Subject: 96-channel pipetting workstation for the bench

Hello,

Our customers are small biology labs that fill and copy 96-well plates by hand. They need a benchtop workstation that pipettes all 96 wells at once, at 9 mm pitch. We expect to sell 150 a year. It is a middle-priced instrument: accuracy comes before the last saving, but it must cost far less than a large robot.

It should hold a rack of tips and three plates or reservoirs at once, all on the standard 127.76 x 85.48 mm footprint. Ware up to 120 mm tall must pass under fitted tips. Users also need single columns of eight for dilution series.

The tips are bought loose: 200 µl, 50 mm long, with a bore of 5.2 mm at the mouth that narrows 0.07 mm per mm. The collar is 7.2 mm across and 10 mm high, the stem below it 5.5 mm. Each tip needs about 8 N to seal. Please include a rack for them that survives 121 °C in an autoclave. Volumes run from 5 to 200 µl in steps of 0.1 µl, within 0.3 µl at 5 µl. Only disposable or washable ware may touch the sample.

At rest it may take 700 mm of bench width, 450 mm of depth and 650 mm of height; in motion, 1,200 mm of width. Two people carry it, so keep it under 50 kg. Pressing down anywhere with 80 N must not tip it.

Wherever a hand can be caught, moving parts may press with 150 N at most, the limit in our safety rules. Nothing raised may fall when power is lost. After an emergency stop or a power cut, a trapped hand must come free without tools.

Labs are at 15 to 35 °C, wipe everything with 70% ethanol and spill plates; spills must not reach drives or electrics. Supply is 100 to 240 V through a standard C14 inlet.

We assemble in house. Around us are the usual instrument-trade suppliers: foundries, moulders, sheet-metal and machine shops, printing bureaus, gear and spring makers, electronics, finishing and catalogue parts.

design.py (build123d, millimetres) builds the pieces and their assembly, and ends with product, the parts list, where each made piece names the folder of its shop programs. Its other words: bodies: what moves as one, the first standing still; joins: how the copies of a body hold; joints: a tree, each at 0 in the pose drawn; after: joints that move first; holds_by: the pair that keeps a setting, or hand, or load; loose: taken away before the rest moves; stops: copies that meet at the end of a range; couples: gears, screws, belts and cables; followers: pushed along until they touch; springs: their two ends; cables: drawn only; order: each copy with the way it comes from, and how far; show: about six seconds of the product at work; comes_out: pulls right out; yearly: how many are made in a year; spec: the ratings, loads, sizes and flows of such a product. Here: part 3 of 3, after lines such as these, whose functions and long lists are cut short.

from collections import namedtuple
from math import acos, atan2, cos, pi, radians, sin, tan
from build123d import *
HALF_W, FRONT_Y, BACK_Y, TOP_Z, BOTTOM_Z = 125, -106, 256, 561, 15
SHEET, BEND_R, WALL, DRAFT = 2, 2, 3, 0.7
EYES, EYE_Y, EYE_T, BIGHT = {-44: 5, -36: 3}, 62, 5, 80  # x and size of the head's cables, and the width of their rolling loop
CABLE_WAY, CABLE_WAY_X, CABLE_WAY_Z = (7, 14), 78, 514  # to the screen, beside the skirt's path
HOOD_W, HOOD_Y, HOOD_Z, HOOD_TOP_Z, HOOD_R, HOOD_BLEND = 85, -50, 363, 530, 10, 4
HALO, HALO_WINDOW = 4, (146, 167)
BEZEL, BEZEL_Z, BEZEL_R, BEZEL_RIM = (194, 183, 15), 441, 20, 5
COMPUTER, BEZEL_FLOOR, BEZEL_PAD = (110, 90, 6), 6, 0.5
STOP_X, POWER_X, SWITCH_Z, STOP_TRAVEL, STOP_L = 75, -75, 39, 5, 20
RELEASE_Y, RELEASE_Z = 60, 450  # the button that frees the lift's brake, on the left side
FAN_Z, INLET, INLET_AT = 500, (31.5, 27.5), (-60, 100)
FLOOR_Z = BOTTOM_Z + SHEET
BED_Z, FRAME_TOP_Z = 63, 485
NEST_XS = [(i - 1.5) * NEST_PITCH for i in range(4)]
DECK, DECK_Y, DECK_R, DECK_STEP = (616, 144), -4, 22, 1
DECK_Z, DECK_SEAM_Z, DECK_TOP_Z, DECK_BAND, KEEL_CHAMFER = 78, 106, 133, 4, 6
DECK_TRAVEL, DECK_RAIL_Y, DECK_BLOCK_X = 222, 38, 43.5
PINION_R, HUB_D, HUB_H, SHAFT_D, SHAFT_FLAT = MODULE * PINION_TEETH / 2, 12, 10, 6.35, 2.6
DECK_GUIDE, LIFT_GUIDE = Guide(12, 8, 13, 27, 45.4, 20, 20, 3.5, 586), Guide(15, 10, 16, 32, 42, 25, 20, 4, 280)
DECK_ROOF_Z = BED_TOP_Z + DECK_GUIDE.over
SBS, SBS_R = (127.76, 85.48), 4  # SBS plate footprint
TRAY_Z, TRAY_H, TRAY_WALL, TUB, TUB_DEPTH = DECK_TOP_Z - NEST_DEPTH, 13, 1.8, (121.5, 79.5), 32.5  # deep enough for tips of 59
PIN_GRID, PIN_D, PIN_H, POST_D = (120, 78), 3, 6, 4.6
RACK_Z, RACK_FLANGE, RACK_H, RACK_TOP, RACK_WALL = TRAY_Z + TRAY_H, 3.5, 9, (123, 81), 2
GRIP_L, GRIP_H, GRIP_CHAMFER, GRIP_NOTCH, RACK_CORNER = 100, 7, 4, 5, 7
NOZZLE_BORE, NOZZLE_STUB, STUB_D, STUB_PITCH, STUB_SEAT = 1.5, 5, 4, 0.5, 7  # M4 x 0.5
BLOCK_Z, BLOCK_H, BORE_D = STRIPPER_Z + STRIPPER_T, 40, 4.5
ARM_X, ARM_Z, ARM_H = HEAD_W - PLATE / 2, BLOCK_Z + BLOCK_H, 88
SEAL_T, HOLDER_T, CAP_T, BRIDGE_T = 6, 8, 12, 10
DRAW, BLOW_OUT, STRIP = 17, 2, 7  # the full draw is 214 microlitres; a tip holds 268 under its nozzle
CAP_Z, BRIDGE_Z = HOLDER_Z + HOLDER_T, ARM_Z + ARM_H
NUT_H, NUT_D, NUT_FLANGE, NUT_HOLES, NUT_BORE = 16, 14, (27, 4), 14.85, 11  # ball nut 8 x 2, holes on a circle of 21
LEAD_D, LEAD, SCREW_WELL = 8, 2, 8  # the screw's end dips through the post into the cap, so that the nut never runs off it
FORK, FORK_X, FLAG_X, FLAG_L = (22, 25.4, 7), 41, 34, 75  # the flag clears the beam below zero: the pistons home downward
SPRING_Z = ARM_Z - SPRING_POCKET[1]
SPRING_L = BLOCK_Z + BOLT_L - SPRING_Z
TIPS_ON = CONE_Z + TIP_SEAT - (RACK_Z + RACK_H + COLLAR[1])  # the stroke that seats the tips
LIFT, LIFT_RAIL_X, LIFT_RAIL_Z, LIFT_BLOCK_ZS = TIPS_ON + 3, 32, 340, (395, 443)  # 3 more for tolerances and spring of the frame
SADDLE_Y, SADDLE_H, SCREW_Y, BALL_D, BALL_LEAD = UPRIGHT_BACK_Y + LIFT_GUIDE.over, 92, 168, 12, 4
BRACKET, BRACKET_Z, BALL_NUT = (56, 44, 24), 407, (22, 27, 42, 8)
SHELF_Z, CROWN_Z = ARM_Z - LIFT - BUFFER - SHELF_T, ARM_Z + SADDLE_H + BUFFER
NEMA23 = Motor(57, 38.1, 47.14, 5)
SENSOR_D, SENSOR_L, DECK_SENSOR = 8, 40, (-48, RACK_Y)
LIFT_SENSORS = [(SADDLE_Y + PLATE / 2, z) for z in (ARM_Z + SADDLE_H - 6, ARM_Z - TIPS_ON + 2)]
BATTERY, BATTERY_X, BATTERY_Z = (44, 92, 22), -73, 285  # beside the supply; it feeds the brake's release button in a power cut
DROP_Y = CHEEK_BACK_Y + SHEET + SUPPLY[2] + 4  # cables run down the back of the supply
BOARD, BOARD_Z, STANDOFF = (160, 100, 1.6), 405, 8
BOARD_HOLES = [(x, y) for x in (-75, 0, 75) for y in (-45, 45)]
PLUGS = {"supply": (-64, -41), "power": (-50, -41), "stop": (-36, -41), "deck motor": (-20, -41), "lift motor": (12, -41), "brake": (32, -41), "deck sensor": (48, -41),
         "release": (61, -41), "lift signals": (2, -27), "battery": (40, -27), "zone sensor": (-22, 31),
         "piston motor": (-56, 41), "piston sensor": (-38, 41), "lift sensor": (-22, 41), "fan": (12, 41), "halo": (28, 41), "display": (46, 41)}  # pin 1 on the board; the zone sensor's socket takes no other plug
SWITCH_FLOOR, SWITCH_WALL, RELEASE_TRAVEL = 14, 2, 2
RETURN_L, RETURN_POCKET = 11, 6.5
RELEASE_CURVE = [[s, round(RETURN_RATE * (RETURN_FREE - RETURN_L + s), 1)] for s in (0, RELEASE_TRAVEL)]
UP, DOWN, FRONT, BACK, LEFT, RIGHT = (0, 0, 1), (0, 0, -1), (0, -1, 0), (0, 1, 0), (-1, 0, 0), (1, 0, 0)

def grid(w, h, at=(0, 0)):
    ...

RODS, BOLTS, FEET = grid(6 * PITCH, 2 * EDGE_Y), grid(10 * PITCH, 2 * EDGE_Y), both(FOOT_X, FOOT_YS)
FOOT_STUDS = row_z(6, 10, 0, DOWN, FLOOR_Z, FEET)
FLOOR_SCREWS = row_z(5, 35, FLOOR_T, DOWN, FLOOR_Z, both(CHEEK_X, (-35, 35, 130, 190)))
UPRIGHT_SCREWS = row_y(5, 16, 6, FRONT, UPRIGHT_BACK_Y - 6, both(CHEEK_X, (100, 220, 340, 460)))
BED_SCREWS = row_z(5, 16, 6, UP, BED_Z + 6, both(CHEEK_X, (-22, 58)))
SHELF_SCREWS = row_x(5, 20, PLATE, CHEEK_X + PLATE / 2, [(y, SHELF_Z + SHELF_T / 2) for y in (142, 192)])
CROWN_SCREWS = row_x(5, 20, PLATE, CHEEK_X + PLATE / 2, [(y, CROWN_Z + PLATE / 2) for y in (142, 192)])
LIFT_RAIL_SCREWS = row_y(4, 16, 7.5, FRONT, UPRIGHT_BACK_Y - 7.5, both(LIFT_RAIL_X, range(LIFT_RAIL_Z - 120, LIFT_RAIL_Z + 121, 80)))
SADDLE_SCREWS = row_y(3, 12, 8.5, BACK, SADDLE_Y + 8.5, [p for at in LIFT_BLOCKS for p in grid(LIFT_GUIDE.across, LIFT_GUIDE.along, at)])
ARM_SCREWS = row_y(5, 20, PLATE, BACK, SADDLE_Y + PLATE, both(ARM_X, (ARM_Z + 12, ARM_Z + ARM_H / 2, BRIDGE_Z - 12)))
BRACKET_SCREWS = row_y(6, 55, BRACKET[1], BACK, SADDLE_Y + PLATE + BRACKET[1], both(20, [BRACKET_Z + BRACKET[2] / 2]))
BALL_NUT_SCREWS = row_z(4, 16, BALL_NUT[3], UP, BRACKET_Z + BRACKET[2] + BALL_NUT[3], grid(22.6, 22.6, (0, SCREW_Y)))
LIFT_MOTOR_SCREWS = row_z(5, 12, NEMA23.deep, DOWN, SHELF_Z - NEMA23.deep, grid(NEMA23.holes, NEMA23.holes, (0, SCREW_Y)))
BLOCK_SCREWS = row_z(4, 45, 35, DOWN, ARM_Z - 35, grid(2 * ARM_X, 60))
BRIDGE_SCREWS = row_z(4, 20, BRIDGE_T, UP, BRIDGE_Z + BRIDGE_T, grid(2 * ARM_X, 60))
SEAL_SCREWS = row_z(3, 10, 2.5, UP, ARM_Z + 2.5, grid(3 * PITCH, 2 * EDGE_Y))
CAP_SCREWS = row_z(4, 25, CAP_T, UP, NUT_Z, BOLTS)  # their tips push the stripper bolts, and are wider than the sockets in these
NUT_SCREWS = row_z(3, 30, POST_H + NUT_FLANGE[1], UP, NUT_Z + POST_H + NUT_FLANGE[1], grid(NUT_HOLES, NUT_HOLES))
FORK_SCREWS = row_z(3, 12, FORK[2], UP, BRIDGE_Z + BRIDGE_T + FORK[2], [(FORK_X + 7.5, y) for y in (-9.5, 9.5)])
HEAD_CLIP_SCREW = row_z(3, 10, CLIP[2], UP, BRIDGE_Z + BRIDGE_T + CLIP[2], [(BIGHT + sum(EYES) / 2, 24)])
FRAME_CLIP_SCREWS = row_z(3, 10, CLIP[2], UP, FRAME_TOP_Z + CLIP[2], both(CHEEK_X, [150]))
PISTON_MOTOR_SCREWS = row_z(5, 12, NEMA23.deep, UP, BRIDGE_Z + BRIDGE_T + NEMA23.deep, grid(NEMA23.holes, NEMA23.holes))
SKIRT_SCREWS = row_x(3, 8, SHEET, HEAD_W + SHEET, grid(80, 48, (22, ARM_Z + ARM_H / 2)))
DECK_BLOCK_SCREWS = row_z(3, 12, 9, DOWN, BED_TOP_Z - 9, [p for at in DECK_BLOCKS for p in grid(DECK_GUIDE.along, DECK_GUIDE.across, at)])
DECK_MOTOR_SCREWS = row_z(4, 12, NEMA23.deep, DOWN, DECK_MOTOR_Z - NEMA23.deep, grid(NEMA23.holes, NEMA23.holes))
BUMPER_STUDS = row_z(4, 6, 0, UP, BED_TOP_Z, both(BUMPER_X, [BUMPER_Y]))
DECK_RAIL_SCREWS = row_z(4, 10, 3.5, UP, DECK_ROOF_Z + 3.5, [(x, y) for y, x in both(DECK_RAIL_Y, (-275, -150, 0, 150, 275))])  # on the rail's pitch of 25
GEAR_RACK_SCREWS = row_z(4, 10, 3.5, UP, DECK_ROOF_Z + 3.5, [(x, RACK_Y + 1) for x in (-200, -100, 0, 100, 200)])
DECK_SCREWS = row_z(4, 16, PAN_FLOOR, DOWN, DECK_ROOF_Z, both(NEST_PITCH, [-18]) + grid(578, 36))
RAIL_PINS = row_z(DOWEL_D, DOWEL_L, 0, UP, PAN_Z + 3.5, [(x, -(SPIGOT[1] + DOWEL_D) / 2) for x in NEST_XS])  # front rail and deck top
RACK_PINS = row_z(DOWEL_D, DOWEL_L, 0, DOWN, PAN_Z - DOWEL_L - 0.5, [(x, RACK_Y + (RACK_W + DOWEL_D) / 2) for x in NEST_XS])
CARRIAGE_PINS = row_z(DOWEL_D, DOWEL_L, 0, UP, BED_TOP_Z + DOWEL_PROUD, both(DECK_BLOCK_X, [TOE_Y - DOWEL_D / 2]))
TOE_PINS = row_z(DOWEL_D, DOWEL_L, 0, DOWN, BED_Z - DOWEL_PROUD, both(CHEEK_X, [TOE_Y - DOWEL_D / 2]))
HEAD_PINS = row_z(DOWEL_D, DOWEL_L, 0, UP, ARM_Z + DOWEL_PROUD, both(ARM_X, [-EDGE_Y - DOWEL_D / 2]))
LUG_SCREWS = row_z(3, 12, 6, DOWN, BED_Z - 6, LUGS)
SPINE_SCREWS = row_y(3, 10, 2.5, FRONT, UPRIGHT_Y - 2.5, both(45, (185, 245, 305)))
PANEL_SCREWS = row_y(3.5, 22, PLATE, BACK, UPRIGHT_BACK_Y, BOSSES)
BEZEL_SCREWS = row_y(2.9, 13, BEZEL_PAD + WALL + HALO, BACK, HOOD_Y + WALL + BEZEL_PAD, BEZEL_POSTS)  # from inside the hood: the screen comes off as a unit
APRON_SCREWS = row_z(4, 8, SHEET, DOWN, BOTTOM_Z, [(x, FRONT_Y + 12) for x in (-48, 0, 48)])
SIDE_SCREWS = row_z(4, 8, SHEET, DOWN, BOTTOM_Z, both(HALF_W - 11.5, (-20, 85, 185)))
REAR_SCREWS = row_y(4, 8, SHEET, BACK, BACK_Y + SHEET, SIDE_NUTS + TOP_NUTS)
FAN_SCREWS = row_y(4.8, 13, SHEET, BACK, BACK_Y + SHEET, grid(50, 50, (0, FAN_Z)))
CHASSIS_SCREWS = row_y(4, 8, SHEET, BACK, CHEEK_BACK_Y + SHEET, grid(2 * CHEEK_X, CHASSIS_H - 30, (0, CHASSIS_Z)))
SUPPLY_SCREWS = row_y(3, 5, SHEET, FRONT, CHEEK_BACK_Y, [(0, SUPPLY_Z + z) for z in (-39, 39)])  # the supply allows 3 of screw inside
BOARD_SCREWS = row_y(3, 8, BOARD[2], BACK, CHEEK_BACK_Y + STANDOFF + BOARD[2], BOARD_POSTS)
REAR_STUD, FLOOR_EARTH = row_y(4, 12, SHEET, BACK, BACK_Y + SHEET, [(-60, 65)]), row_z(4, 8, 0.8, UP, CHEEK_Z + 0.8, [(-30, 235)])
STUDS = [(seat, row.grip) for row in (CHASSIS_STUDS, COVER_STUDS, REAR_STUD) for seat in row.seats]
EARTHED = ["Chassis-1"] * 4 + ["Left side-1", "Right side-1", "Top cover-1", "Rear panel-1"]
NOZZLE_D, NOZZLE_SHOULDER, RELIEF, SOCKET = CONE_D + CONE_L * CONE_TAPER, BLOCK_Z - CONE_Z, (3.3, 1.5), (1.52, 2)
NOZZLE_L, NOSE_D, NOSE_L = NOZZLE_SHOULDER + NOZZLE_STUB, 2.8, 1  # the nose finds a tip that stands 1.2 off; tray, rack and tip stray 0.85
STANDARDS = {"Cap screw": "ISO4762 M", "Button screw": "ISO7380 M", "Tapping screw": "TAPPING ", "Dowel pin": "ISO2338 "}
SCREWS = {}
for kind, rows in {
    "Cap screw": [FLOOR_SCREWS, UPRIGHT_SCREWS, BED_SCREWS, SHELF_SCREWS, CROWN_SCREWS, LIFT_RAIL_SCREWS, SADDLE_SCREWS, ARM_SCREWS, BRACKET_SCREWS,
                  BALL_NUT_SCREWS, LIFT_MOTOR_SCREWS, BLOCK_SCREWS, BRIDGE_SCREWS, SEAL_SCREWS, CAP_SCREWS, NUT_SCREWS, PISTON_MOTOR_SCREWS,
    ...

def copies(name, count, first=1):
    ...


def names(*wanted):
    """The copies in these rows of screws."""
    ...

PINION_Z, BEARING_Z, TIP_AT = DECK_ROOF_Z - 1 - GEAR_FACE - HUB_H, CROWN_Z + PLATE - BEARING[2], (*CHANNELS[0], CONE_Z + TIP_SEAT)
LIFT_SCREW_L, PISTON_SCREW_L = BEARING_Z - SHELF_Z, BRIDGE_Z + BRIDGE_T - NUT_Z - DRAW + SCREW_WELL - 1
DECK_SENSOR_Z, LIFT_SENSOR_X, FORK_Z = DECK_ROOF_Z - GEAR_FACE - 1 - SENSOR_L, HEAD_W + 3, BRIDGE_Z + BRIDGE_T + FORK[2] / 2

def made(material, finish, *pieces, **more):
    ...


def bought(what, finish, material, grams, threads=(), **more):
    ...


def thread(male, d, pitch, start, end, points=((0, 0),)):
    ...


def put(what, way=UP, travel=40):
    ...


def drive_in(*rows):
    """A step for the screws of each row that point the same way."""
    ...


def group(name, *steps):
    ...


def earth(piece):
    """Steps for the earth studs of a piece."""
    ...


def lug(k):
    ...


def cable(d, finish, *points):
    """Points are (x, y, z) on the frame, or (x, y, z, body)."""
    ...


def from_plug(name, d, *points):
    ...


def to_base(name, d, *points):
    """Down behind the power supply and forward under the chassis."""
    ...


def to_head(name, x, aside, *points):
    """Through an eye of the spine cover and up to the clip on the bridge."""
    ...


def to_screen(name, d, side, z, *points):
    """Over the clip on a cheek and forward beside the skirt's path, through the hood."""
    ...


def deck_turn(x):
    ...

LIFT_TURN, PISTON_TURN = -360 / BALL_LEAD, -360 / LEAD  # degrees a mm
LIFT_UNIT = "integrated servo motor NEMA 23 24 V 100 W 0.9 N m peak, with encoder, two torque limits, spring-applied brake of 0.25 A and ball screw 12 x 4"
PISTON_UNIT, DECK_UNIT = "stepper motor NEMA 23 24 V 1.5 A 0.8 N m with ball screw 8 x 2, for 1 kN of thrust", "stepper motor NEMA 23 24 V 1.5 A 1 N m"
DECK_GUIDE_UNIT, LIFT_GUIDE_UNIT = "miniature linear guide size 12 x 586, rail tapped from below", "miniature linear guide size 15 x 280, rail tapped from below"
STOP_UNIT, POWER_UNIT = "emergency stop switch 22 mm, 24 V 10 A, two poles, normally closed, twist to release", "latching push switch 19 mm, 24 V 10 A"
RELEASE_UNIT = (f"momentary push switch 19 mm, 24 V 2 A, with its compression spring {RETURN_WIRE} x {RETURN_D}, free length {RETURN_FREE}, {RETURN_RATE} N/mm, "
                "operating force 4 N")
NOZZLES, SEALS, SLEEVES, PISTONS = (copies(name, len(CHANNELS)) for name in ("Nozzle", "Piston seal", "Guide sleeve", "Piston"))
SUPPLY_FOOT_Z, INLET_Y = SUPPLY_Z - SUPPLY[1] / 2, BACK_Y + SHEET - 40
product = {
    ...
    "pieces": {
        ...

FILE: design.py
        **made("stainless steel 303", "stainless steel", "Nozzle", threads=thread(True, STUB_D, STUB_PITCH, NOZZLE_L, NOZZLE_SHOULDER + RELIEF[1])),
        **made("stainless steel 304", "stainless steel", "Piston", "Stripper spring"),
        **made("brass C360", "brass", "Pinion"),
        **made("FR4", "green plastic", "Controller"),
        "Lift motor": bought(LIFT_UNIT, "blackened steel", "steel", 1500),
        "Lift screw": bought(LIFT_UNIT, "steel", "steel", 260, thread(True, BALL_D, BALL_LEAD, 5, LIFT_SCREW_L)),
        "Ball nut": bought("flanged ball nut 12 x 4", "steel", "steel", 130, thread(False, BALL_D, BALL_LEAD, -BALL_NUT[1], BALL_NUT[3])),
        "Piston motor": bought(PISTON_UNIT, "blackened steel", "steel", 550),
        "Drive nut": bought("preloaded flanged ball nut 8 x 2", "steel", "steel", 25, thread(False, LEAD_D, LEAD, 0, NUT_H)),
        "Piston screw": bought(PISTON_UNIT, "steel", "steel", 25, thread(True, LEAD_D, LEAD, 3, PISTON_SCREW_L)),
        "Deck motor": bought(DECK_UNIT, "blackened steel", "steel", 650),
        "Deck buffer": bought("rubber buffer 20 x 10, steel stud M4", "black rubber", "rubber", 8, thread(True, 4, 0.7, 0, -BUMPER_STUDS.length)),
        "Drip ring": bought("self-adhesive rubber washer 18 x 28 x 3", "black rubber", "rubber EPDM", 1.3),
        "Deck shaft": bought(DECK_UNIT, "steel", "steel", 10),
        "Deck rail": bought(DECK_GUIDE_UNIT, "steel", "steel", 390,
                            thread(False, 4, 0.7, 0, DECK_GUIDE.h, sorted({(s.position.X, 0) for s in DECK_RAIL_SCREWS.seats}))),
        "Deck carriage": bought(DECK_GUIDE_UNIT, "steel", "steel", 54, thread(False, 3, 0.5, DECK_GUIDE.over, DECK_GUIDE.over - DECK_GUIDE.deep, grid(DECK_GUIDE.along, DECK_GUIDE.across))),
        "Lift rail": bought(LIFT_GUIDE_UNIT, "steel", "steel", 300,
                            thread(False, 4, 0.7, 0, LIFT_GUIDE.h, sorted({(s.position.Z - LIFT_RAIL_Z, 0) for s in LIFT_RAIL_SCREWS.seats}))),
        "Lift carriage": bought(LIFT_GUIDE_UNIT, "steel", "steel", 59, thread(False, 3, 0.5, LIFT_GUIDE.over, LIFT_GUIDE.over - LIFT_GUIDE.deep, grid(LIFT_GUIDE.along, LIFT_GUIDE.across))),
        "Bearing outer ring": {"bought": "BEARING 608"},
        "Bearing inner ring": {"bought": "BEARING 608"},
        "Buffer": {"bought": "FOOT 10x3"},
        "Piston seal": {"bought": "ORING 4x1.5", "material": "rubber FKM"},
        "Guide sleeve": bought("polymer plain bearing 4 x 5.5 x 4", "#4a4a4c plastic", "PTFE", 0.1),
        "Home flag": {"bought": f"ROD M4x{FLAG_L}"},
        "Flag nut": {"bought": "ISO4032 M4"},
        "Bush": bought("sintered bronze bush 6 x 8 r7 x 16", "bronze", "bronze", 2.5),
        "Guide rod": bought("hardened ground shaft 6 x 110", "steel", "steel", 24),
        "Stripper bolt": bought("shoulder screw 4 x 45, M3", "stainless steel", "stainless steel", 6, thread(True, 3, 0.5, 0, -5)),
        "Tip": bought("pipette tip 200 ul", "#d8d8dc plastic", "PP", 0.3),
        "Home sensor": bought("inductive proximity sensor M8 x 40, 24 V, NPN open collector, 2 mm on all metals", "stainless steel", "stainless steel", 12, thread(True, SENSOR_D, 1, 0, SENSOR_L)),
        "Piston sensor": bought("slotted optical sensor, 5 mm gap, 24 V, NPN open collector", "black plastic", "PBT-GF30", 3),
        "Cable clip": bought("screw-on cable tie mount 16 x 24, with tie", "white plastic", "PA6", 1.5),
        "Lock nut": {"bought": "ISO4035 M8x1"},
        "Set screw": {"bought": "ISO4026 M3x3"},
        "Foot": bought("rubber machine foot 45 x 17, steel stud M6", "black rubber", "rubber", 40, thread(True, 6, 1, FLOOR_Z, FLOOR_Z + FOOT_STUDS.length)),
        "Warning label": bought("self-adhesive polyester warning label 43 x 18", "#efe223 plastic", "PET", 0.2),
        "Stop switch": bought(STOP_UNIT, "#a82830 plastic", "PA6", 25, thread(True, 22, 1, -1, -16)),
        "Stop mushroom": bought(STOP_UNIT, "#a82830 plastic", "PA6", 12),
        "Stop nut": bought("ring nut M22 x 1", "black plastic", "PA6", 1, thread(False, 22, 1, -WALL - 0.5, -WALL - 4.5)),
        "Power switch": bought(POWER_UNIT, "stainless steel", "stainless steel", 20, thread(True, 19, 1, -1, -16)),
        "Power button": bought(POWER_UNIT, "stainless steel", "stainless steel", 4),
        "Power nut": bought("ring nut M19 x 1", "stainless steel", "stainless steel", 4, thread(False, 19, 1, -WALL - 0.5, -WALL - 4.5)),
        "Release switch": bought(RELEASE_UNIT, "stainless steel", "stainless steel", 20, thread(True, 19, 1, -1, -16)),
        "Release button": bought(RELEASE_UNIT, "stainless steel", "stainless steel", 4),
        "Release spring": bought(RELEASE_UNIT, "stainless steel", "stainless spring steel 301", 0.2),
        "Release nut": bought("ring nut M19 x 1", "stainless steel", "stainless steel", 4, thread(False, 19, 1, -SHEET, -SHEET - 4)),
        "LED strip": bought("blue LED strip 24 V 1 W, 4 x 120", "#1c6ee0 plastic", "PET", 2),
        "Display": bought("8 inch touch display with serial computer, 24 V 5 W", "#12266e plastic", "glass", 280),
        "Fan": bought("fan 60 x 15, 24 V 1.5 W", "black plastic", "PBT-GF30", 35),
        "Mains inlet": bought("snap-in mains inlet IEC 60320 C14, 250 V, with fuse 3.15 A and filter", "black plastic", "PA6", 45),
        "Power supply": bought("enclosed power supply 100-240 V to 24 V 150 W, with terminal cover", "aluminium", "aluminium", 480, thread(False, 3, 0.5, 0, 4, [(0, -39), (0, 39)])),
        "Brake battery": bought("battery pack 24 V of 16 alkaline AAA cells, with lead", "blue plastic", "steel", 190),
        "Clinch nut": {"bought": "CLINCH M4"},
        "Standoff": {"bought": "STANDOFF M3x8"},
        "Earth stud": {"bought": "STUD M4x12"},
        "Toothed washer": bought("toothed lock washer DIN 6798 A 4.3", "stainless steel", "stainless steel", 0.2),
        "Earth nut": {"bought": "ISO4032 M4"},
        **{f"{kind} {size}": {"bought": STANDARDS[kind] + size} for kind, size in SCREWS},
    },

    "bodies": {
        "frame": ["Base plate-1"],
        "deck": ["Deck carrier-1", "Deck top-1", "Gear rack-1", *copies("Deck rail", 2), *copies("Warning label", 2), *copies("Tray", 3),
                 *names(DECK_RAIL_SCREWS, GEAR_RACK_SCREWS, DECK_SCREWS, RAIL_PINS, RACK_PINS)],
        "pinion": ["Pinion-1", "Deck shaft-1", "Set screw-1"],
        "lift screw": ["Lift screw-1", "Bearing inner ring-1"],
        "head": ["Cylinder block-1", "Saddle-1", "Nut bracket-1", "Ball nut-1", "Seal plate-1", "Bridge-1", "Piston motor-1", "Piston sensor-1",
                 "Skirt-1", "Cable clip-1", *copies("Lift carriage", 4), *copies("Arm", 2), *copies("Guide rod", 4), *copies("Stripper spring", 4), *NOZZLES, *SEALS, *SLEEVES,
                 *names(SADDLE_SCREWS, ARM_SCREWS, BRACKET_SCREWS, BALL_NUT_SCREWS, BLOCK_SCREWS, BRIDGE_SCREWS, SEAL_SCREWS, PISTON_MOTOR_SCREWS, SKIRT_SCREWS,
                        FORK_SCREWS, HEAD_CLIP_SCREW, HEAD_PINS)],
        "piston screw": ["Piston screw-1"],
        "pistons": ["Piston plate-1", "Piston pad-1", "Piston cap-1", "Nut post-1", "Drive nut-1", "Home flag-1", "Flag nut-1", *copies("Bush", 4), *PISTONS, *names(CAP_SCREWS, NUT_SCREWS)],
        "stripper": ["Stripper plate-1", *copies("Stripper bolt", 4)],
        "tip": ["Tip-1"],
        "tip rack": ["Tip rack-1"],
        "tray": ["Tray-4"],
        "mushroom": ["Stop mushroom-1"],
        "button": ["Power button-1"],
        "release button": ["Release button-1"],
    },
    "joins": [
        *[[n, "Cylinder block-1", "glue"] for n in copies("Guide rod", 4)],  # anaerobic retaining compound
        *[[n, "Seal plate-1", "press"] for n in SLEEVES],
        *[[n, on, "press"] for on, rows in {"Deck carrier-1": (RAIL_PINS, RACK_PINS), "Bed-1": (CARRIAGE_PINS, TOE_PINS), "Cylinder block-1": (HEAD_PINS,)}.items() for n in names(*rows)],
        *[[n, "Piston cap-1", "press"] for n in copies("Bush", 4)],
        ["Bearing outer ring-1", "Crown plate-1", "press"], ["Bearing inner ring-1", "Lift screw-1", "press"],
        *[[f"Buffer-{k + 1}", on, "glue"] for k, on in enumerate(["Motor shelf-1"] * 2 + ["Crown plate-1"] * 2)],
        *[[f"Clinch nut-{k + 1}", on, "press"] for k, on in enumerate(["Left side-1"] * 3 + ["Right side-1"] * 3 + ["Top cover-1"] * 2)],
        *[[n, "Chassis-1", "press"] for n in copies("Standoff", len(BOARD_HOLES))],
        *[[f"Earth stud-{k}", on, "press"] for k, on in enumerate(EARTHED, 1)],
        *[[n, "Deck carrier-1", "glue"] for n in copies("Warning label", 2)],
        *[[n, "Light guide-1", "glue"] for n in copies("LED strip", 2)],
        *[[n, "Deck top-1", "rests"] for n in copies("Tray", 3)],
        ["Column trim-1", "Front panel-1", "glue"], ["Display-1", "Screen face-1", "glue"], ["Screen face-1", "Bezel-1", "glue"],
        ["Brake battery-1", "Chassis-1", "glue"], ["Mains inlet-1", "Rear panel-1", "snap"], ["Seam rail-1", "Left side-1", "glue"], ["Seam rail-2", "Right side-1", "glue"],
        ["Piston pad-1", "Piston cap-1", "glue"], ["Drip ring-1", "Bed-1", "glue"], ["Base trim-1", "Bed-1", "glue"],  # sealant fills their joint all round, so that no spill gets into the base
    ],
    "joints": [
        {"name": "deck motor", "type": "hinge", "on": "frame", "moves": "pinion", "at": [0, 0, BED_Z], "axis": UP, "range": [deck_turn(DECK_TRAVEL), deck_turn(-DECK_TRAVEL)]},
        {"name": "deck", "type": "slide", "on": "frame", "moves": "deck", "at": [0, 0, DECK_ROOF_Z], "axis": RIGHT, "range": [-DECK_TRAVEL, DECK_TRAVEL]},
        {"name": "lift motor", "type": "hinge", "on": "frame", "moves": "lift screw", "at": [0, SCREW_Y, SHELF_Z], "axis": UP, "range": [0, -LIFT * LIFT_TURN],
         "after": {"deck motor": deck_turn(NEST_XS[2])}, "holds_by": ["Lift motor-1", "Lift screw-1"]},
        {"name": "lift", "type": "slide", "on": "frame", "moves": "head", "at": [0, SADDLE_Y, ARM_Z + ARM_H / 2], "axis": UP, "range": [-LIFT, 0],
         "after": {"deck motor": deck_turn(NEST_XS[2])}},
        {"name": "piston motor", "type": "hinge", "on": "head", "moves": "piston screw", "at": [0, 0, BRIDGE_Z + BRIDGE_T], "axis": UP,
         "range": [DRAW * PISTON_TURN, -(BLOW_OUT + STRIP) * PISTON_TURN]},
        {"name": "pistons", "type": "slide", "on": "head", "moves": "pistons", "at": [0, 0, CAP_Z], "axis": UP, "range": [-BLOW_OUT - STRIP, DRAW]},
        {"name": "strip", "type": "slide", "on": "head", "moves": "stripper", "at": [0, 0, BLOCK_Z], "axis": DOWN, "range": [0, STRIP]},
        {"name": "tip", "type": "slide", "on": "head", "moves": "tip", "at": TIP_AT, "axis": DOWN, "range": [0, 12], "comes_out": True, "holds_by": ["Tip-1", "Nozzle-1"]},
        {"name": "tip rack", "type": "slide", "on": "deck", "moves": "tip rack", "at": [NEST_XS[0], 0, RACK_Z], "axis": UP, "range": [0, 45], "loose": True},
        {"name": "tray", "type": "slide", "on": "deck", "moves": "tray", "at": [NEST_XS[3], 0, TRAY_Z], "axis": UP, "range": [0, 40], "loose": True},
        {"name": "stop", "type": "slide", "on": "frame", "moves": "mushroom", "at": [STOP_X, FRONT_Y, SWITCH_Z], "axis": BACK, "range": [0, STOP_TRAVEL]},
        {"name": "power", "type": "slide", "on": "frame", "moves": "button", "at": [POWER_X, FRONT_Y, SWITCH_Z], "axis": BACK, "range": [0, 2]},
        {"name": "release", "type": "slide", "on": "frame", "moves": "release button", "at": [-HALF_W, RELEASE_Y, RELEASE_Z], "axis": RIGHT, "range": [0, RELEASE_TRAVEL]},
    ],
    "stops": [  # hard stops; in work the axes are homed on their sensors and halt short of these
        {"joint": "deck", "at": DECK_TRAVEL, "between": ["Deck carrier-1", "Deck buffer-1"]},
        {"joint": "deck", "at": -DECK_TRAVEL, "between": ["Deck carrier-1", "Deck buffer-2"]},
        {"joint": "lift", "at": 0, "between": ["Saddle-1", "Buffer-3"]},
        {"joint": "lift", "at": -LIFT, "between": ["Saddle-1", "Buffer-1"]},
        {"joint": "pistons", "at": DRAW, "between": ["Drive nut-1", "Bridge-1"]},
        {"joint": "pistons", "at": -BLOW_OUT - STRIP, "between": ["Piston plate-1", "Seal plate-1"]},
        {"joint": "strip", "at": 0, "between": ["Stripper plate-1", "Cylinder block-1"]},
        *[{"joint": "release", "at": at, "between": ["Release button-1", "Release switch-1"]} for at in (0, RELEASE_TRAVEL)],
    ],
    "couples": [
        {"follows": "deck", "drive": "deck motor", "ratio": -PINION_R * pi / 180, "between": ["Gear rack-1", "Pinion-1"]},
        {"follows": "lift", "drive": "lift motor", "ratio": 1 / LIFT_TURN, "between": ["Ball nut-1", "Lift screw-1"]},
        {"follows": "pistons", "drive": "piston motor", "ratio": 1 / PISTON_TURN, "between": ["Drive nut-1", "Piston screw-1"]},
    ],
    "followers": [
        {"joint": "strip", "between": ["Stripper bolt-1", names(CAP_SCREWS)[0]], "toward": -1},
        # Nothing presses the tip upward: friction holds it on its cone until the stripper pushes it off, and then it drops
        {"joint": "tip", "between": ["Tip-1", "Stripper plate-1"], "toward": -1},
    ],
    "springs": [
        *[{"copy": f"Stripper spring-{k}", "from": ["head", [x, y, SPRING_Z]], "to": ["stripper", [x, y, SPRING_Z + SPRING_L]]} for k, (x, y) in enumerate(BOLTS, 1)],
        {"copy": "Release spring-1", "from": ["frame", [SWITCH_FLOOR - HALF_W, RELEASE_Y, RELEASE_Z]],
         "to": ["release button", [SWITCH_FLOOR - RETURN_L - HALF_W, RELEASE_Y, RELEASE_Z]]},
    ],
    "cables": [
        *[cable(2.5, finish, (INLET_AT[0] + x, INLET_Y, INLET_AT[1]), (INLET_AT[0] + x, INLET_Y - 7, INLET_AT[1] + 4), (-35 + x, 216, 140), (-35 + x, 222, SUPPLY_FOOT_Z))
          for x, finish in ((-7, "brown plastic"), (7, "blue plastic"))],
        cable(2.5, "green plastic", (INLET_AT[0], INLET_Y, INLET_AT[1] - 6), (INLET_AT[0] + 8, INLET_Y - 8, INLET_AT[1] - 6), (30, 216, 115), lug(1)),
        *[cable(2.5, "green plastic", lug(a), *way, lug(b)) for a, b, way in (
            (2, 6, [(92, 228, 135)]), (4, 5, [(-92, 228, 135)]), (3, 8, [(-78, 224, 115), (-85, 240, 75), (-70, 246, 52)]),
            (4, 7, [(-92, 222, 140), (-102, 236, 220), (-100, 238, 480), (-50, 236, 538)]))],
        cable(2.5, "green plastic", lug(3), (-40, 212, 110), (-30, 216, 60), tuple(FLOOR_EARTH.seats[0].position + Vector(0, -4.5, 1))),
        cable(2.5, "green plastic", lug(2), (60, 222, 132), (20, 220, 145), (-12, 222, 160), (-15, 222, SUPPLY_FOOT_Z)),
        from_plug("supply", 5, (70, 235, 330), (62, 228, 180), (45, 225, 160), (30, 222, SUPPLY_FOOT_Z)),
        to_base("stop", 5, (60, 190, 48), (66, 120, 46), (STOP_X, -30, 47), (STOP_X, -52, 43), (STOP_X, FRONT_Y + 42, SWITCH_Z)),
        to_base("power", 5, (-60, 190, 48), (-66, 120, 46), (POWER_X, -30, 47), (POWER_X, -55, 43), (POWER_X, FRONT_Y + 32, SWITCH_Z)),
        to_base("deck motor", 5, (42, 195, 48), (40, 120, 46), (5, 55, 48), (0, NEMA23.side / 2, 48)),
        to_base("deck sensor", 3, (-42, 195, 48), (-48, 120, 46), (-48, 36, 47), (-48, 26, 40), (-48, 21, 27), (*DECK_SENSOR, 30), (*DECK_SENSOR, DECK_SENSOR_Z)),
        *[from_plug(name, d, *[(-PLUGS[name][0], DROP_Y, h) for h in (340, 255, 170)], (2 * x, 228, z + 4), (x, SCREW_Y + NEMA23.side / 2, z))
          for name, d, x, z in (("lift motor", 5, -2, 88), ("lift signals", 5, 8, 100), ("brake", 3, -10, 75))],
        *[from_plug(name, 3, (60, 240, PLUGS[name][1] + BOARD_Z), (112, 222, z + rise), (117, 170, z), (117, y + 6, z), (LIFT_SENSOR_X + SENSOR_L, y, z))
          for name, (y, z), rise in zip(("lift sensor", "zone sensor"), LIFT_SENSORS, (-4, 30))],
        from_plug("release", 3, (-95, 235, 380), (-112, 200, 430), (-112, 150, 480), (-108, 112, 492), (-90, 90, 480), (-82, RELEASE_Y + 4, RELEASE_Z), (32 - HALF_W, RELEASE_Y, RELEASE_Z)),
        from_plug("fan", 3, (-14, 237, 452), (-14, 247, 460), (-14, 248, FAN_Z - 30)),
        from_plug("battery", 3, (-44, 230, 350), (BATTERY_X + 1, 221, 343), (BATTERY_X, 218, BATTERY_Z + BATTERY[1] / 2)),
        to_head("piston motor", min(EYES), -3, (32, 31, 490, "head"), (12, 38, 500, "head"), (0, NEMA23.side / 2, 505, "head")),
        to_head("piston sensor", max(EYES), 3, (50, 24, 480, "head"), (58, 8, 478, "head"), (FORK_X + FORK[0] / 2, 0, FORK_Z, "head")),
        to_screen("display", 4, 1, CABLE_WAY_Z + 3, (CABLE_WAY_X, HOOD_Y - HALO - BEZEL_FLOOR, CABLE_WAY_Z + 3)),
        *[to_screen("halo", 3, s, CABLE_WAY_Z - 3, (s * 74, -52, 510), (s * 71, -52, BEZEL_Z + 60)) for s in (-1, 1)],
    ],
    "order": [
        put("Base plate-1"), put(f"Toothed washer-{len(STUDS) + 1}"), *drive_in(FLOOR_EARTH), put(copies("Cheek", 2)), *drive_in(FLOOR_SCREWS),
        group("lift drive", put("Motor shelf-1"), put(["Lift motor-1", "Lift screw-1"], DOWN, 320), *drive_in(LIFT_MOTOR_SCREWS), put(copies("Buffer", 2))),
        put("@lift drive", BACK, 100), *drive_in(SHELF_SCREWS),
        group("column", put("Upright-1"), put([*copies("Lift rail", 2), *copies("Lift carriage", 4)], BACK), *drive_in(LIFT_RAIL_SCREWS),
              put("Saddle-1", BACK), *drive_in(SADDLE_SCREWS), put("Spine cover-1", FRONT), *drive_in(SPINE_SCREWS)),
        put("@column", FRONT, 220), *drive_in(UPRIGHT_SCREWS),
        put("Nut bracket-1", UP, 100), put("Ball nut-1", UP, 100), *drive_in(BALL_NUT_SCREWS, BRACKET_SCREWS),
        group("crown", put("Crown plate-1"), put(copies("Buffer", 2, 3), DOWN)),
        put("@crown"), *drive_in(CROWN_SCREWS), put(["Bearing outer ring-1", "Bearing inner ring-1"]),
        put(copies("Home sensor", 2, 2), RIGHT), put(copies("Lock nut", 2, 2), RIGHT), put(copies("Cable clip", 2, 2)), *drive_in(FRAME_CLIP_SCREWS),
        group("cap", put("Piston cap-1"), put(copies("Bush", 4)), put("Piston pad-1", DOWN)),
        group("piston pack", put("Piston plate-1"), put(PISTONS, UP, 50), put("@cap"), *drive_in(CAP_SCREWS),
              put("Nut post-1"), put("Drive nut-1"), *drive_in(NUT_SCREWS), put("Home flag-1"), put("Flag nut-1", UP, FLAG_L)),
        group("piston drive", put("Bridge-1"), put(["Piston motor-1", "Piston screw-1"], UP, 60), *drive_in(PISTON_MOTOR_SCREWS), put("Piston sensor-1"),
              put("Cable clip-1"), *drive_in(FORK_SCREWS, HEAD_CLIP_SCREW)),
        group("seal plate", put("Seal plate-1"), put(SLEEVES, DOWN, 10)),
        group("head", put("Cylinder block-1"), put(NOZZLES, DOWN, 10), put(copies("Guide rod", 4)), put(SEALS, UP, 5), put("@seal plate", UP, 110), *drive_in(SEAL_SCREWS, HEAD_PINS),
              put("Stripper plate-1", DOWN), put(copies("Stripper spring", 4)), put(copies("Stripper bolt", 4), UP, 60),
              put("@piston pack", UP, 130), put("@piston drive", UP, 60)),
        put(copies("Arm", 2), FRONT, 60), *drive_in(ARM_SCREWS), put("@head", FRONT, 100), *drive_in(BLOCK_SCREWS, BRIDGE_SCREWS),
        put("Skirt-1", FRONT, 140), *drive_in(SKIRT_SCREWS),
        group("apron", put("Apron-1"), put(["Stop switch-1", "Stop mushroom-1"], FRONT, 50), put(["Power switch-1", "Power button-1"], FRONT), put(["Stop nut-1", "Power nut-1"], BACK, 45)),
        put("@apron", FRONT, 60), *drive_in(APRON_SCREWS),
        group("deck drive", put(["Deck motor-1", "Deck shaft-1"]), put("Pinion-1"), put("Set screw-1", RIGHT, 10)),
        group("bed", put("Bed-1"), *drive_in(CARRIAGE_PINS, TOE_PINS), put(["Drip ring-1", *copies("Deck buffer", 2)]),
              put("@deck drive", DOWN), *drive_in(DECK_MOTOR_SCREWS), put("Home sensor-1", DOWN), put("Lock nut-1", DOWN),
              put("Base trim-1", DOWN, 60), *drive_in(LUG_SCREWS), put([*copies("Deck rail", 2), *copies("Deck carriage", 4)]), *drive_in(DECK_BLOCK_SCREWS)),
        {"put": ["@bed"], "path": [[0, 0, 45], [0, -250, 0]]}, *drive_in(BED_SCREWS),
        group("screen", put("Bezel-1"), put("Display-1", FRONT), put("Screen face-1", FRONT)),
        group("front", put("Front panel-1"), put("Column trim-1", FRONT, 170), put("Light guide-1", FRONT), put(copies("LED strip", 2), FRONT),
              put("@screen", FRONT), *drive_in(BEZEL_SCREWS)),
        put("@front", FRONT, 260), *drive_in(PANEL_SCREWS),
        group("electrics", put("Chassis-1"), put(copies("Standoff", len(BOARD_HOLES)), FRONT), *earth("Chassis-1"),
              put(["Power supply-1", "Controller-1", "Brake battery-1"], BACK), *drive_in(SUPPLY_SCREWS, BOARD_SCREWS)),
        put("@electrics", BACK, 60), *drive_in(CHASSIS_SCREWS),
        group("left", put("Left side-1"), put("Seam rail-1", RIGHT), put(copies("Clinch nut", 3), FRONT, 10), *earth("Left side-1")), put("@left", BACK, 330),
        put(["Release switch-1", "Release button-1", "Release spring-1"], LEFT), put("Release nut-1", RIGHT, 32),
        group("right", put("Right side-1"), put("Seam rail-2", LEFT), put(copies("Clinch nut", 3, 4), FRONT, 10), *earth("Right side-1")), put("@right", BACK, 330), *drive_in(SIDE_SCREWS),
        group("top", put("Top cover-1"), put(copies("Clinch nut", 2, 7), FRONT, 10), *earth("Top cover-1")), put("@top", BACK, 290),
        group("rear", put("Rear panel-1"), *earth("Rear panel-1"), put("Mains inlet-1", BACK, 45), put("Fan-1", FRONT), *drive_in(FAN_SCREWS)),
        put("@rear", BACK, 50), *drive_in(REAR_SCREWS), put(copies("Foot", 4), DOWN, 12),
        group("carrier", put("Deck carrier-1"), *drive_in(RAIL_PINS, RACK_PINS), put("Gear rack-1", DOWN), *drive_in(GEAR_RACK_SCREWS), put(copies("Warning label", 2), FRONT)),
        {"put": ["@carrier"], "path": [[0, 0, 15], [0, -200, 0]]}, put(names(DECK_RAIL_SCREWS), UP, 30),
        {"put": ["Deck top-1"], "path": [[0, 0, 15], [0, -200, 0]]}, *drive_in(DECK_SCREWS),
        put(copies("Tray", 4)), put("Tip rack-1"), put("Tip-1", DOWN, 15),
    ],
    "show": [
        {"light": True, "seconds": 0.4},
        {"move": {"deck motor": deck_turn(NEST_XS[3])}, "seconds": 0.8},
        {"move": {"lift motor": -TIPS_ON * LIFT_TURN}, "seconds": 0.7},
        {"move": {"lift motor": -50 * LIFT_TURN}, "seconds": 0.5},
        {"move": {"deck motor": deck_turn(NEST_XS[2])}, "seconds": 0.6},
        {"move": {"lift motor": -160 * LIFT_TURN}, "seconds": 0.5},
        {"move": {"piston motor": 16 * PISTON_TURN}, "seconds": 0.5},
        {"move": {"lift motor": -50 * LIFT_TURN}, "seconds": 0.5},
        {"move": {"deck motor": deck_turn(NEST_XS[1])}, "seconds": 0.6},
        {"move": {"lift motor": -160 * LIFT_TURN}, "seconds": 0.5},
        {"move": {"piston motor": -BLOW_OUT * PISTON_TURN}, "seconds": 0.5},
        {"move": {"lift motor": 0, "piston motor": 0}, "seconds": 0.6},
    ],
    "spec": {
        "volts": 230, "watts": 150, "size": [DECK[0], None, TOP_Z],
        "mates": [["Deck top-1", "SBS nest"], ["Tip rack-1", "SBS plate"], ["Nozzle-1", "tip cone 200"], ["Cylinder block-1", "pitch 9"], ["Tip rack-1", "tip hole 200"]],
        "wetted": ["Tip-1", "Tray-2"], "meets": ["water", "ethanol"], "range_c": [15, 35],
        # Tip loading: the head presses through rack and tray on the nest that stands under it, and pulls on the frame as much
        "loads": [{"on": "Deck top-1", "newtons": 800, "way": DOWN, "at": [0, 0, DECK_TOP_Z]}],
        "work": [  # rated: the lift's upper torque limit, and what the steppers give in microsteps, 0.7 of their holding torque
            {"drive": "lift motor", "by": "motor", "out": "lift", "travel": LIFT, "newtons": 800, "rated": 700},
            {"drive": "piston motor", "by": "motor", "out": "pistons", "travel": DRAW + BLOW_OUT + STRIP, "newtons": 620, "rated": 560},  # seals 290, 32 tips 300, springs 30
            {"drive": "deck motor", "by": "motor", "out": "deck", "travel": 2 * DECK_TRAVEL, "newtons": 15, "rated": 700},
        ],
        "acts": [
            {"act": "key press", "joint": "power", "from": 0, "to": 2, "grip": "Power button-1", "at": [POWER_X, FRONT_Y - 5, SWITCH_Z], "hold": "Base plate-1",
             "by": ["spring and latch of the bought switch"], "curve": [[0, 1.5], [1.5, 4], [1.7, 3], [2, 5]], "source": "usual for such a switch"},
            {"act": "lift", "joint": "tip rack", "from": 0, "to": 45, "grip": "Tip rack-1", "at": [NEST_XS[0] + 20, -RACK_TOP[1] / 2, RACK_Z + RACK_H + GRIP_H - 2], "hold": "Deck top-1",
             "by": [["Tip rack-1", "Tray-1"]], "curve": [[0, 2], [PIN_H, 1.9], [45, 1.9]], "source": "worked"},
            {"act": "lift tray out", "joint": "tray", "from": 0, "to": 40, "grip": "Tray-4", "at": [NEST_XS[3], -SBS[1] / 2, TRAY_Z + 9], "hold": "Deck top-1",
             "by": [["Tray-4", "Deck top-1"]], "curve": [[0, 0.5], [TUB_DEPTH, 0.45], [40, 0.45]], "source": "worked"},
            {"act": "plate in nest", "mate": "SBS plate", "from": 0, "to": 15, "at": [NEST_XS[3], 0, TRAY_Z], "hold": "Deck top-1",
             "by": ["its weight, and the lead-in of the nest once the tray is out"], "curve": [[0, 0.6], [12, 0.6], [13, 1.5], [15, 2]], "source": "usual for a plate of 60 g"},
            {"act": "emergency stop", "joint": "stop", "from": 0, "to": STOP_TRAVEL, "grip": "Stop mushroom-1", "at": [STOP_X, FRONT_Y - STOP_L, SWITCH_Z], "hold": "Base plate-1",
             "by": ["spring and latch of the bought switch"], "curve": [[0, 8], [3, 28], [3.6, 12], [STOP_TRAVEL, 30]], "source": "usual for such a switch"},
            {"act": "release brake", "joint": "release", "from": 0, "to": RELEASE_TRAVEL, "grip": "Release button-1", "at": [-HALF_W - 5, RELEASE_Y, RELEASE_Z], "hold": "Base plate-1",
             "by": ["Release spring-1"], "curve": RELEASE_CURVE, "source": "worked"},
        ],
    },
}
